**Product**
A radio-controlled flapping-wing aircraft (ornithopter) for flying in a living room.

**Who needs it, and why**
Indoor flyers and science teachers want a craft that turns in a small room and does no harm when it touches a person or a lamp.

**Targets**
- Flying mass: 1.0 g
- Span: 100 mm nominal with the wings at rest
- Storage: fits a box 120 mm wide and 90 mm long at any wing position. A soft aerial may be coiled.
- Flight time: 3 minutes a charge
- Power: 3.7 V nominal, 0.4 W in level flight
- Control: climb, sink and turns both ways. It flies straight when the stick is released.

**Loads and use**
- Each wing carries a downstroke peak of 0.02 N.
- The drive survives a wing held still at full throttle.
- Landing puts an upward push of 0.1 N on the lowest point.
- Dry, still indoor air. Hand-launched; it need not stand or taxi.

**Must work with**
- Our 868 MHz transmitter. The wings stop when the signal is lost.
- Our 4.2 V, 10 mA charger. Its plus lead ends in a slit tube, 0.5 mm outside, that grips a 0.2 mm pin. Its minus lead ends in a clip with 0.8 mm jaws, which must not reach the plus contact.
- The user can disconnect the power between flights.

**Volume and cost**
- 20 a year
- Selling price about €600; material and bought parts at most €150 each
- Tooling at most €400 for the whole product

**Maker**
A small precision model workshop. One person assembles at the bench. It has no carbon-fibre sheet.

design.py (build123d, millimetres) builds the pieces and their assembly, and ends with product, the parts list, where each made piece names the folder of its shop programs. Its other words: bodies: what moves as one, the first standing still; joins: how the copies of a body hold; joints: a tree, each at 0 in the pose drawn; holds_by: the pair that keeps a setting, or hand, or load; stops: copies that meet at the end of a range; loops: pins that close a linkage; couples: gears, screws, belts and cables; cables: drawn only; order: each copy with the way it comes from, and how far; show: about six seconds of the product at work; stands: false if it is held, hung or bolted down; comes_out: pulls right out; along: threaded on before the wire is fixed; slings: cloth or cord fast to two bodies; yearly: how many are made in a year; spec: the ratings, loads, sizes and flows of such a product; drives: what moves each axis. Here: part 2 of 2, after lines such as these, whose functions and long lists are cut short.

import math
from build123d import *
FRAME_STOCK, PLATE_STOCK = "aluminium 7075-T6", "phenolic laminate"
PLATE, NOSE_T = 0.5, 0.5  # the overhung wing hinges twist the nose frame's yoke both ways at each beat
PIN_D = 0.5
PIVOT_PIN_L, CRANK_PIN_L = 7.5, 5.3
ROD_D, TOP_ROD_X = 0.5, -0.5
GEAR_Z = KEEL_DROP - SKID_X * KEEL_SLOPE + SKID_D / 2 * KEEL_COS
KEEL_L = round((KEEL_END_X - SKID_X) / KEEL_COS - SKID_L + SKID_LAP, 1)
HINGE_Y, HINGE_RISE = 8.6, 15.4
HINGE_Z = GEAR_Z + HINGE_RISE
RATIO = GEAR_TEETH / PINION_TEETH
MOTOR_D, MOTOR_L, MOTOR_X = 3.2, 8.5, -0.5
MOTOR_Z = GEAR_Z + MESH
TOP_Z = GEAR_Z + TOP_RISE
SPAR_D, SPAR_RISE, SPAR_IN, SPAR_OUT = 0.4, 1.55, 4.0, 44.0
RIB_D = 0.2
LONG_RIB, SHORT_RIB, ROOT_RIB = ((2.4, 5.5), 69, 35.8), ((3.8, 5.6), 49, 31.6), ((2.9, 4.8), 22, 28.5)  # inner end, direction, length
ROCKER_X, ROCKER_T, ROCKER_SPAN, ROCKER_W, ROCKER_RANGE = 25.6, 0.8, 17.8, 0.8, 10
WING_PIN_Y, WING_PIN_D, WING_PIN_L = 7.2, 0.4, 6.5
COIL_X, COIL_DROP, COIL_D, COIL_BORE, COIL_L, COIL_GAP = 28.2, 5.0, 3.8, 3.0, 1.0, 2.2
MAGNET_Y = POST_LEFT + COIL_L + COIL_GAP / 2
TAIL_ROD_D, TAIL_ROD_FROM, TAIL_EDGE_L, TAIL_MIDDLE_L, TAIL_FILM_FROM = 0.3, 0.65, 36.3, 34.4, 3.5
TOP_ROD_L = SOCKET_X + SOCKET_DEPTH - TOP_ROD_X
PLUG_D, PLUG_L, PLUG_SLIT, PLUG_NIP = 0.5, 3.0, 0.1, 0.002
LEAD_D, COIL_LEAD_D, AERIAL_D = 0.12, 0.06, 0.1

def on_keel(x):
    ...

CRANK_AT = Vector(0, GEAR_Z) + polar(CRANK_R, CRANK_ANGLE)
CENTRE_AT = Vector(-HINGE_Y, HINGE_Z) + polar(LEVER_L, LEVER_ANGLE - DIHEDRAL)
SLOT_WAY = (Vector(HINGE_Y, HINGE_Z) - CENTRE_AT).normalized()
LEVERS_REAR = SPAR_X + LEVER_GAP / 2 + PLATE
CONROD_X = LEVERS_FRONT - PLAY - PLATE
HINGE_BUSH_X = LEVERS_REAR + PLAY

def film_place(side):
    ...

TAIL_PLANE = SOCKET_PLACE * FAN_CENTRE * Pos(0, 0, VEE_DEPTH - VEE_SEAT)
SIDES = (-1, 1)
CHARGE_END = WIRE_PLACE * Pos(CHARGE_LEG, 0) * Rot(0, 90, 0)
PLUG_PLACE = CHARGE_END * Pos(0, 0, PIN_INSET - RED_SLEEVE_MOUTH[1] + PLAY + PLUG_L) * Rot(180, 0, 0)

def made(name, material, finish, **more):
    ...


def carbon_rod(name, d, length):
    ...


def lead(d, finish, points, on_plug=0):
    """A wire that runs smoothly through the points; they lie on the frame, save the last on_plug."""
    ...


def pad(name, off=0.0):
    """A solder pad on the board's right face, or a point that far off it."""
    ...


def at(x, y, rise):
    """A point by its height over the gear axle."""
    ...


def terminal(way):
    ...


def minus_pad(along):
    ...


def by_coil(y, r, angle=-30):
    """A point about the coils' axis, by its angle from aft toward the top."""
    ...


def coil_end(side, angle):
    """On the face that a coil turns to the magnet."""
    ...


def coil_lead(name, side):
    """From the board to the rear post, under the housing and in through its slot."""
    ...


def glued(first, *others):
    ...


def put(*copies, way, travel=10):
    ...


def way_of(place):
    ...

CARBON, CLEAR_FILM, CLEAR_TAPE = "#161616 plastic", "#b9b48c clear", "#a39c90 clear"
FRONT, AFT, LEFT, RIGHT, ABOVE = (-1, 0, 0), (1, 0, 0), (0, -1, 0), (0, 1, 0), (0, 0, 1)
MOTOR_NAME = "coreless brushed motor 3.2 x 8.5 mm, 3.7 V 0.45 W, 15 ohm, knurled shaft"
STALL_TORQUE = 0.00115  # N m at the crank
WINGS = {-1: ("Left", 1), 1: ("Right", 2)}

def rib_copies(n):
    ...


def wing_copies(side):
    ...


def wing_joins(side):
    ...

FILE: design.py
def wing_steps(side):
    """Lever, hinge pin and spar go in from the front; the centre pin is bonded in the left lever first, while that lies alone."""
    hand, n = WINGS[side]
    inner, centre = (AFT, [put("Centre pin-1", way=AFT)]) if side < 0 else (FRONT, [])
    return [{"group": f"{hand} arm", "steps": [{"put": [f"{hand} lever-1"]}, *centre, put(f"Pivot pin-{n}", way=AFT), put(f"Hub-{n}", way=inner), put(f"Spar-{n}", way=inner)]},
            put(f"@{hand} arm", way=FRONT), put(f"Keeper-{n}", way=AFT, travel=3)]


def skin_steps(side):
    """The ribbed film is hooked over the rocker's pin, and its edge is wrapped round the spar."""
    hand, n = WINGS[side]
    up = way_of(film_place(side))
    return [{"group": f"{hand} skin", "steps": [{"put": [f"{hand} film-1"]}, *[put(name, way=-up) for name in (*rib_copies(n), f"Tip patch-{n}")]]},
            put(f"@{hand} skin", way=ABOVE), put(f"Collar-{n + 2}", way=ABOVE)]


product = {
    "name": "One-gram flapping-wing ornithopter",
    "yearly": 20,
    "pieces": {
        **made("Nose frame", FRAME_STOCK, "#161616 anodised"), **made("Gusset", PLATE_STOCK, CARBON), **made("Rear post", PLATE_STOCK, CARBON),
        **carbon_rod("Top rod", ROD_D, TOP_ROD_L), **carbon_rod("Lower rod", ROD_D, KEEL_L), **made("Skid tip", "PVC", "#c0341e plastic"),
        **made("Long bush", PLATE_STOCK, "#7a6258 plastic"), **made("Axle bush", PLATE_STOCK, "#7a6258 plastic"), **made("Short bush", PLATE_STOCK, "#8f8078 plastic"),
        **carbon_rod("Pivot pin", PIN_D, PIVOT_PIN_L), **carbon_rod("Crank pin", PIN_D, CRANK_PIN_L),
        **made("Hub", PLATE_STOCK, CARBON), **made("Crank spacer", PLATE_STOCK, CARBON), **made("Keeper", "PA6", "#5e5a5e plastic"),
        **made("Crank cap", "PA6", "#5e5a5e plastic"),
        "Rocker keeper": {"folder": "keeper", "material": "PA6", "finish": CARBON},
        **made("Axle keeper", "PA6", "#b8ab9c plastic"), **made("Centre pin", "PA6", CARBON), **made("Retainer", "PA6", "#cfc7a0 plastic"),
        **made("Crank gear", PLATE_STOCK, CARBON), **made("Pinion", "acetal (POM)", "#a39a94 plastic"),
        **made("Connecting rod", PLATE_STOCK, CARBON), **made("Left lever", PLATE_STOCK, CARBON), **made("Right lever", PLATE_STOCK, CARBON),
        **carbon_rod("Spar", SPAR_D, SPAR_IN + SPAR_OUT), **carbon_rod("Long rib", RIB_D, LONG_RIB[2]),
        **carbon_rod("Short rib", RIB_D, SHORT_RIB[2]), **carbon_rod("Root rib", RIB_D, ROOT_RIB[2]),
        **made("Left film", "PA6", CLEAR_FILM, flexible=True), **made("Right film", "PA6", CLEAR_FILM, flexible=True),
        **made("Tip patch", "PET", CLEAR_TAPE, flexible=True),
        **made("Rocker", PLATE_STOCK, CARBON), **carbon_rod("Wing pin", WING_PIN_D, WING_PIN_L), **made("Collar", "ABS", "#c0341e plastic"),
        **made("Hanger", PLATE_STOCK, CARBON), **made("Coil housing", "ABS", CARBON), **made("Magnet stud", "ABS", CARBON),
        **made("Tail socket", PLATE_STOCK, CARBON), **carbon_rod("Tail edge rod", TAIL_ROD_D, TAIL_EDGE_L), **carbon_rod("Tail middle rod", TAIL_ROD_D, TAIL_MIDDLE_L),
        **made("Tail film", "PET", CLEAR_FILM, flexible=True),
        **made("Cell tape", "PET", CLEAR_TAPE, flexible=True), **made("Cell clip", PLATE_STOCK, CARBON),
        **made("Board", "FR4", "#3a3526 plastic"), **made("Plus wire", "phosphor bronze", "bronze"), **made("Red sleeve", "ABS", "#c0341e plastic"),
        **made("Power plug", "brass C360", "tin"),
        "Motor": {"bought": MOTOR_NAME, "material": "steel", "finish": "nickel", "grams": 0.26},
        "Motor shaft": {"bought": MOTOR_NAME, "material": "steel", "finish": "steel", "grams": 0.01},
        "Coil": {"bought": "self-bonded actuator coil 3.8 x 3 x 1, 200 turns, 40 ohm 2 V 0.1 W", "material": "copper", "finish": "copper", "grams": 0.02},
        "Magnet": {"bought": "MAGNET 1.5x1.5", "finish": "nickel"},
        "Centring magnet": {"bought": "MAGNET 1x0.5", "finish": "nickel"},
        "Cell": {"bought": "lithium polymer pouch cell 3.7 V 10 mAh 20C", "finish": "#c9b4c4 paint", "grams": 0.30},
    },
    "bodies": {
        "frame": ["Nose frame-1"],
        "rotor": ["Motor shaft-1", "Pinion-1"],
        "crank": ["Crank gear-1", "Pivot pin-3", "Hub-3", "Axle keeper-1", "Crank pin-1", "Crank spacer-1", "Crank cap-1"],
        "rod": ["Connecting rod-1", "Short bush-1"],
        "left wing": [*wing_copies(-1), "Centre pin-1", "Retainer-1"],
        "right wing": wing_copies(1),
        "plug": ["Power plug-1"],
        "rocker": ["Rocker-1", "Short bush-2", "Hanger-1", "Magnet-1", "Wing pin-1", "Wing pin-2", *[f"Collar-{n}" for n in range(1, 5)]],
    },
    "joins": [
        *glued("Nose frame-1", "Top rod-1", "Lower rod-1", "Gusset-1", "Long bush-1", "Long bush-2", "Axle bush-1", "Motor-1"),
        *glued("Top rod-1", "Motor-1", "Rear post-1", "Rocker keeper-1", "Tail socket-1"),
        *glued("Lower rod-1", "Skid tip-1", "Gusset-1", "Rear post-1", "Board-1"),
        *glued("Rear post-1", "Cell tape-1", "Cell clip-1", "Coil-1", "Coil housing-1", "Magnet stud-1"), *glued("Cell tape-1", "Cell-1"),
        *glued("Coil housing-1", "Coil-1", "Coil-2"), *glued("Magnet stud-1", "Centring magnet-1"),
        *glued("Tail socket-1", "Tail edge rod-1", "Tail edge rod-2", "Tail middle rod-1"),
        *glued("Tail film-1", "Tail edge rod-1", "Tail edge rod-2", "Tail middle rod-1"),
        ["Plus wire-1", "Cell-1", "solder"], *glued("Plus wire-1", "Red sleeve-1"),
        ["Motor shaft-1", "Pinion-1", "press"],
        *glued("Crank gear-1", "Pivot pin-3", "Hub-3", "Crank pin-1", "Crank spacer-1"),
        *glued("Pivot pin-3", "Hub-3", "Axle keeper-1"), *glued("Crank pin-1", "Crank spacer-1", "Crank cap-1"),
        *glued("Connecting rod-1", "Short bush-1"), *glued("Centre pin-1", "Left lever-1", "Retainer-1"),
        *wing_joins(-1), *wing_joins(1), *glued("Rocker-1", "Short bush-2", "Hanger-1"), *glued("Hanger-1", "Magnet-1"),
    ],
    "joints": [
        {"name": "crank", "type": "hinge", "on": "frame", "moves": "crank", "at": [0, 0, GEAR_Z], "axis": AFT},
        {"name": "motor", "type": "hinge", "on": "frame", "moves": "rotor", "at": [MOTOR_X, 0, MOTOR_Z], "axis": AFT},
        {"name": "big end", "type": "hinge", "on": "crank", "moves": "rod", "at": [CONROD_X, CRANK_AT.X, CRANK_AT.Y], "axis": AFT},
        {"name": "left wing", "type": "hinge", "on": "frame", "moves": "left wing", "at": [HINGE_BUSH_X, -HINGE_Y, HINGE_Z], "axis": AFT},
        {"name": "right wing", "type": "hinge", "on": "frame", "moves": "right wing", "at": [HINGE_BUSH_X, HINGE_Y, HINGE_Z], "axis": AFT},
        {"name": "steer", "type": "hinge", "on": "frame", "moves": "rocker", "at": [ROCKER_X, 0, TOP_Z], "axis": AFT, "range": [-ROCKER_RANGE, ROCKER_RANGE]},
        {"name": "power", "type": "slide", "on": "frame", "moves": "plug", "at": list(PLUG_PLACE.position), "axis": list(-way_of(PLUG_PLACE)),
         "range": [0, PLUG_L], "comes_out": True, "holds_by": ["Power plug-1", "Plus wire-1"]},
    ],
    "stops": [{"joint": "steer", "at": side * ROCKER_RANGE, "between": ["Hanger-1", "Coil housing-1"]} for side in SIDES],
    "loops": [
        {"between": ["rod", "left wing"], "at": [CONROD_X + PLATE / 2, CENTRE_AT.X, CENTRE_AT.Y], "axis": AFT},
        {"between": ["right wing", "left wing"], "type": "slot", "at": [LEVERS_REAR - PLATE / 2, CENTRE_AT.X, CENTRE_AT.Y], "axis": AFT, "along": [0, SLOT_WAY.X, SLOT_WAY.Y]},
    ],
    "couples": [{"follows": "motor", "drive": "crank", "ratio": -RATIO, "between": ["Pinion-1", "Crank gear-1"]}],
    "slings": [[f"{hand} film-1", f"{hand.lower()} wing", "rocker"] for hand, _ in WINGS.values()],
    # Motor: 0.58 mN m an ampere, less 0.008 of friction, through 10 : 1 at 85%. At 35 beats a second the wings ask about 0.43 mN m;
    # a warm winding (17 ohm) gives that down to 3.0 V, and 0.52 at the 3.3 V of a loaded cell. Stall is for 3.7 V, cold.
    # Coils, 41 mA at 3.3 V: 24 uN m at either stop and 30 in the middle. Against them at either stop: 6 from the centring magnet,
    # and about 12 from the wings' lift and pull. The pulse width sets the rocker's angle between the stops.
    "drives": [
        {"joint": "crank", "by": ["Motor-1", "Motor shaft-1"], "rated": 0.00052, "peak": STALL_TORQUE, "speed": 35 * 360},
        {"joint": "steer", "by": ["Coil-1", "Magnet-1"], "rated": 0.000024, "peak": 0.00003, "speed": 200},
    ],
    # One rail: the cell, 3.7 V nominal, 0.127 A in level flight at 1.12 g and 0.31 A at most. The power plug in the plus lead switches the receiver board:
    #   motor, 0.25 A at stall: transistor Q1 with diode D1, by the motor pair to J2; resistor R1, 0.1 ohm in the motor's return, shows U2 the current by 25 mV at stall
    #   3.3 V from regulator U3, 15 mA: receiver U1 with the aerial on J4, and controller U2
    #   steering coils in series, 46 mA either way: bridge U4, by the coil pair to J3
    # The leads are enamelled wire, tacked to the rods with glue: copper to the coils and to the plug, whose lead is flexed,
    # and copper-clad aluminium voice-coil wire for the rest and the aerial. There is no brake, encoder or stop button:
    # U2 cuts the motor when it stalls, or when the signal or the cell fails. The cell is bare, as on craft of this weight, so the plug is pulled after each flight.
    "cables": [
        lead(LEAD_D, "copper", [terminal(1), at(9.4, 0.9, 11), at(8.9, 2, 10), at(8.3, 1.5, 7.8), at(7.4, 0.5, 3.7), at(7.3, 0.5, 0.2),
                                at(7.9, 0.6, -2.4), pad("motor +", 0.4), pad("motor +")]),
        lead(LEAD_D, "copper", [terminal(-1), at(9.4, 0.8, 9), at(8.9, 1.5, 8.5), at(8.4, 1.5, 7.6), at(7.5, 0.6, 3.7), at(7.4, 0.6, 0.2),
                                at(8.1, 0.8, -2.8), pad("motor -", 0.4), pad("motor -")]),
        lead(LEAD_D, "#8a2a1c plastic", [pad("cell +"), pad("cell +", 0.4), at(6.7, 0.4, 0.2), at(6.6, 0.3, 1.2), at(12.2, 0.3, 3.1), at(18, 0.4, 5.3),
                                         at(22.3, 0.6, 5.3), at(28, 0.2, 3.7), at(33, 0.8, 2.2), at(37, 1.4, 1.9), at(42.5, 1.2, 2.1), at(47.2, 0.7, 4.8), at(46.2, 0.2, 7.8),
                                         *[(PLUG_PLACE * Pos(0, 0, z)).position for z in (-0.5, 0)]], on_plug=2),
        lead(LEAD_D, "#3a2a1c plastic", [pad("cell -"), pad("cell -", 0.4), at(7.2, 0.45, 1.2), at(12.2, 0.45, 2.9), at(18, 0.5, 5.15), at(22.3, 0.6, 5.15),
                                         at(28, 0.4, 3.9), at(31.5, 1.2, 4.8), at(34, 1.6, 6.4), at(37.2, 0.9, 7.4), at(37.8, 0.6, 8.7),
                                         at(36.8, 0.5, 9.4), at(35.2, 0.25, 8.6), minus_pad(-0.2)]),
        # The charger holds 4.2 V and 10 mA. Its minus clips on the tinned end of this tail, and its plus goes into the red sleeve
        lead(LEAD_D, "#3a2a1c plastic", [minus_pad(0.2), at(35.4, 0.2, 9), at(37.2, 0.3, 9.3), at(38.6, 0.3, 9.8), at(39.7, 0.3, 9.5), at(40.7, 0.3, 9.5)]),
        # Coil pair, beside the cell's leads, and the link from coil to coil
        coil_lead("coil a", -1), coil_lead("coil b", 1),
        lead(COIL_LEAD_D, "copper", [coil_end(-1, -120), by_coil(MAGNET_Y, COIL_D / 2 - COIL_LEAD_D, -120), coil_end(1, -120)]),
        # Aerial: it rises between the wing roots and trails over the tail
        lead(AERIAL_D, "#77736a plastic", [pad("aerial"), at(16.2, 0.3, 3.3), at(17, -0.9, 5.4), at(21.6, -1.8, 10.5), at(28.4, -1.8, 15.6), at(37.2, -1.5, 20),
                                           at(40.3, -1.5, 24.9), at(43.4, -1.5, 30), at(52.3, -1.5, 34.6), at(61.6, -1.5, 37.2), at(73.8, -1.5, 37.9),
                                           at(88.6, -1.5, 36.1), at(102, -1.5, 33.6), at(114, -1.5, 30.5)]),
    ],
    "order": [
        {"put": ["Nose frame-1"]},
        # The bushes seat on their flanges; rods, gusset, post, board and tail are bonded in a jig that holds them square to the nose frame
        put("Long bush-1", "Long bush-2", "Axle bush-1", way=AFT),
        put("Top rod-1", way=AFT), put("Lower rod-1", way=way_of(on_keel(0)), travel=14), put("Skid tip-1", way=-way_of(on_keel(0))),
        put("Gusset-1", way=LEFT), put("Rear post-1", way=RIGHT), put("Coil-1", "Magnet stud-1", way=RIGHT), put("Centring magnet-1", way=RIGHT),
        {"group": "housing", "steps": [{"put": ["Coil housing-1"]}, put("Coil-2", way=LEFT)]}, put("@housing", way=RIGHT),
        {"group": "motor", "steps": [{"put": ["Motor-1", "Motor shaft-1"]}, put("Pinion-1", way=FRONT)]},
        put("@motor", way=AFT, travel=6),
        # The gear is bonded on its axle in a jig that centres it by its tips and holds it square
        {"group": "crank", "steps": [{"put": ["Crank gear-1"]}, put("Pivot pin-3", way=AFT), put("Hub-3", way=AFT), put("Crank pin-1", way=FRONT), put("Crank spacer-1", way=FRONT)]},
        put("@crank", way=FRONT), put("Axle keeper-1", way=AFT, travel=4),
        *wing_steps(1), *wing_steps(-1),
        {"group": "rod", "steps": [{"put": ["Connecting rod-1"]}, put("Short bush-1", way=AFT)]},
        put("@rod", way=FRONT), put("Crank cap-1", "Retainer-1", way=FRONT),
        {"group": "rocker", "steps": [{"put": ["Rocker-1"]}, put("Short bush-2", way=FRONT), put("Hanger-1", way=RIGHT), put("Magnet-1", way=RIGHT),
                                      put("Wing pin-1", "Wing pin-2", way=ABOVE), put("Collar-1", "Collar-2", way=ABOVE)]},
        put("@rocker", way=AFT, travel=16), put("Rocker keeper-1", way=AFT, travel=14),
        {"group": "tail", "steps": [{"put": ["Tail socket-1"]}, *[put(name, way=-way_of(TAIL_PLANE)) for name in ("Tail middle rod-1", "Tail edge rod-1", "Tail edge rod-2")],
                                    put("Tail film-1", way=-way_of(TAIL_PLANE))]},
        put("@tail", way=AFT), put("Board-1", way=LEFT),
        {"group": "cell", "steps": [{"put": ["Cell-1"]}, put("Plus wire-1", way=RIGHT), put("Red sleeve-1", way=way_of(CHARGE_END))]},
        put("Cell tape-1", way=LEFT), put("@cell", way=LEFT), put("Cell clip-1", way=LEFT),
        *skin_steps(-1), *skin_steps(1), put("Power plug-1", way=-way_of(PLUG_PLACE), travel=3),
    ],
    "show": [
        {"move": {"crank": 720}, "seconds": 2, "steady": True},
        {"move": {"crank": 1080, "steer": ROCKER_RANGE}, "seconds": 1, "steady": True},
        {"move": {"crank": 1800, "steer": -ROCKER_RANGE}, "seconds": 2, "steady": True},
        {"move": {"crank": 2160, "steer": 0}, "seconds": 1, "steady": True},
    ],
    "stands": False,  # it has no undercarriage, and is launched from the hand
    # Loads: the motor at stall on the crank, and on each spar twice the craft's weight, the peak of a downstroke
    "spec": {"grams": 1.0, "size": [None, 100, None], "volts": 3.7, "watts": 0.4, "run_hours": 0.05,
             "loads": [{"joint": "crank", "newton_metres": STALL_TORQUE}, *[{"on": f"Spar-{n}", "newtons": 0.02, "way": ABOVE} for n in (1, 2)]]},
}
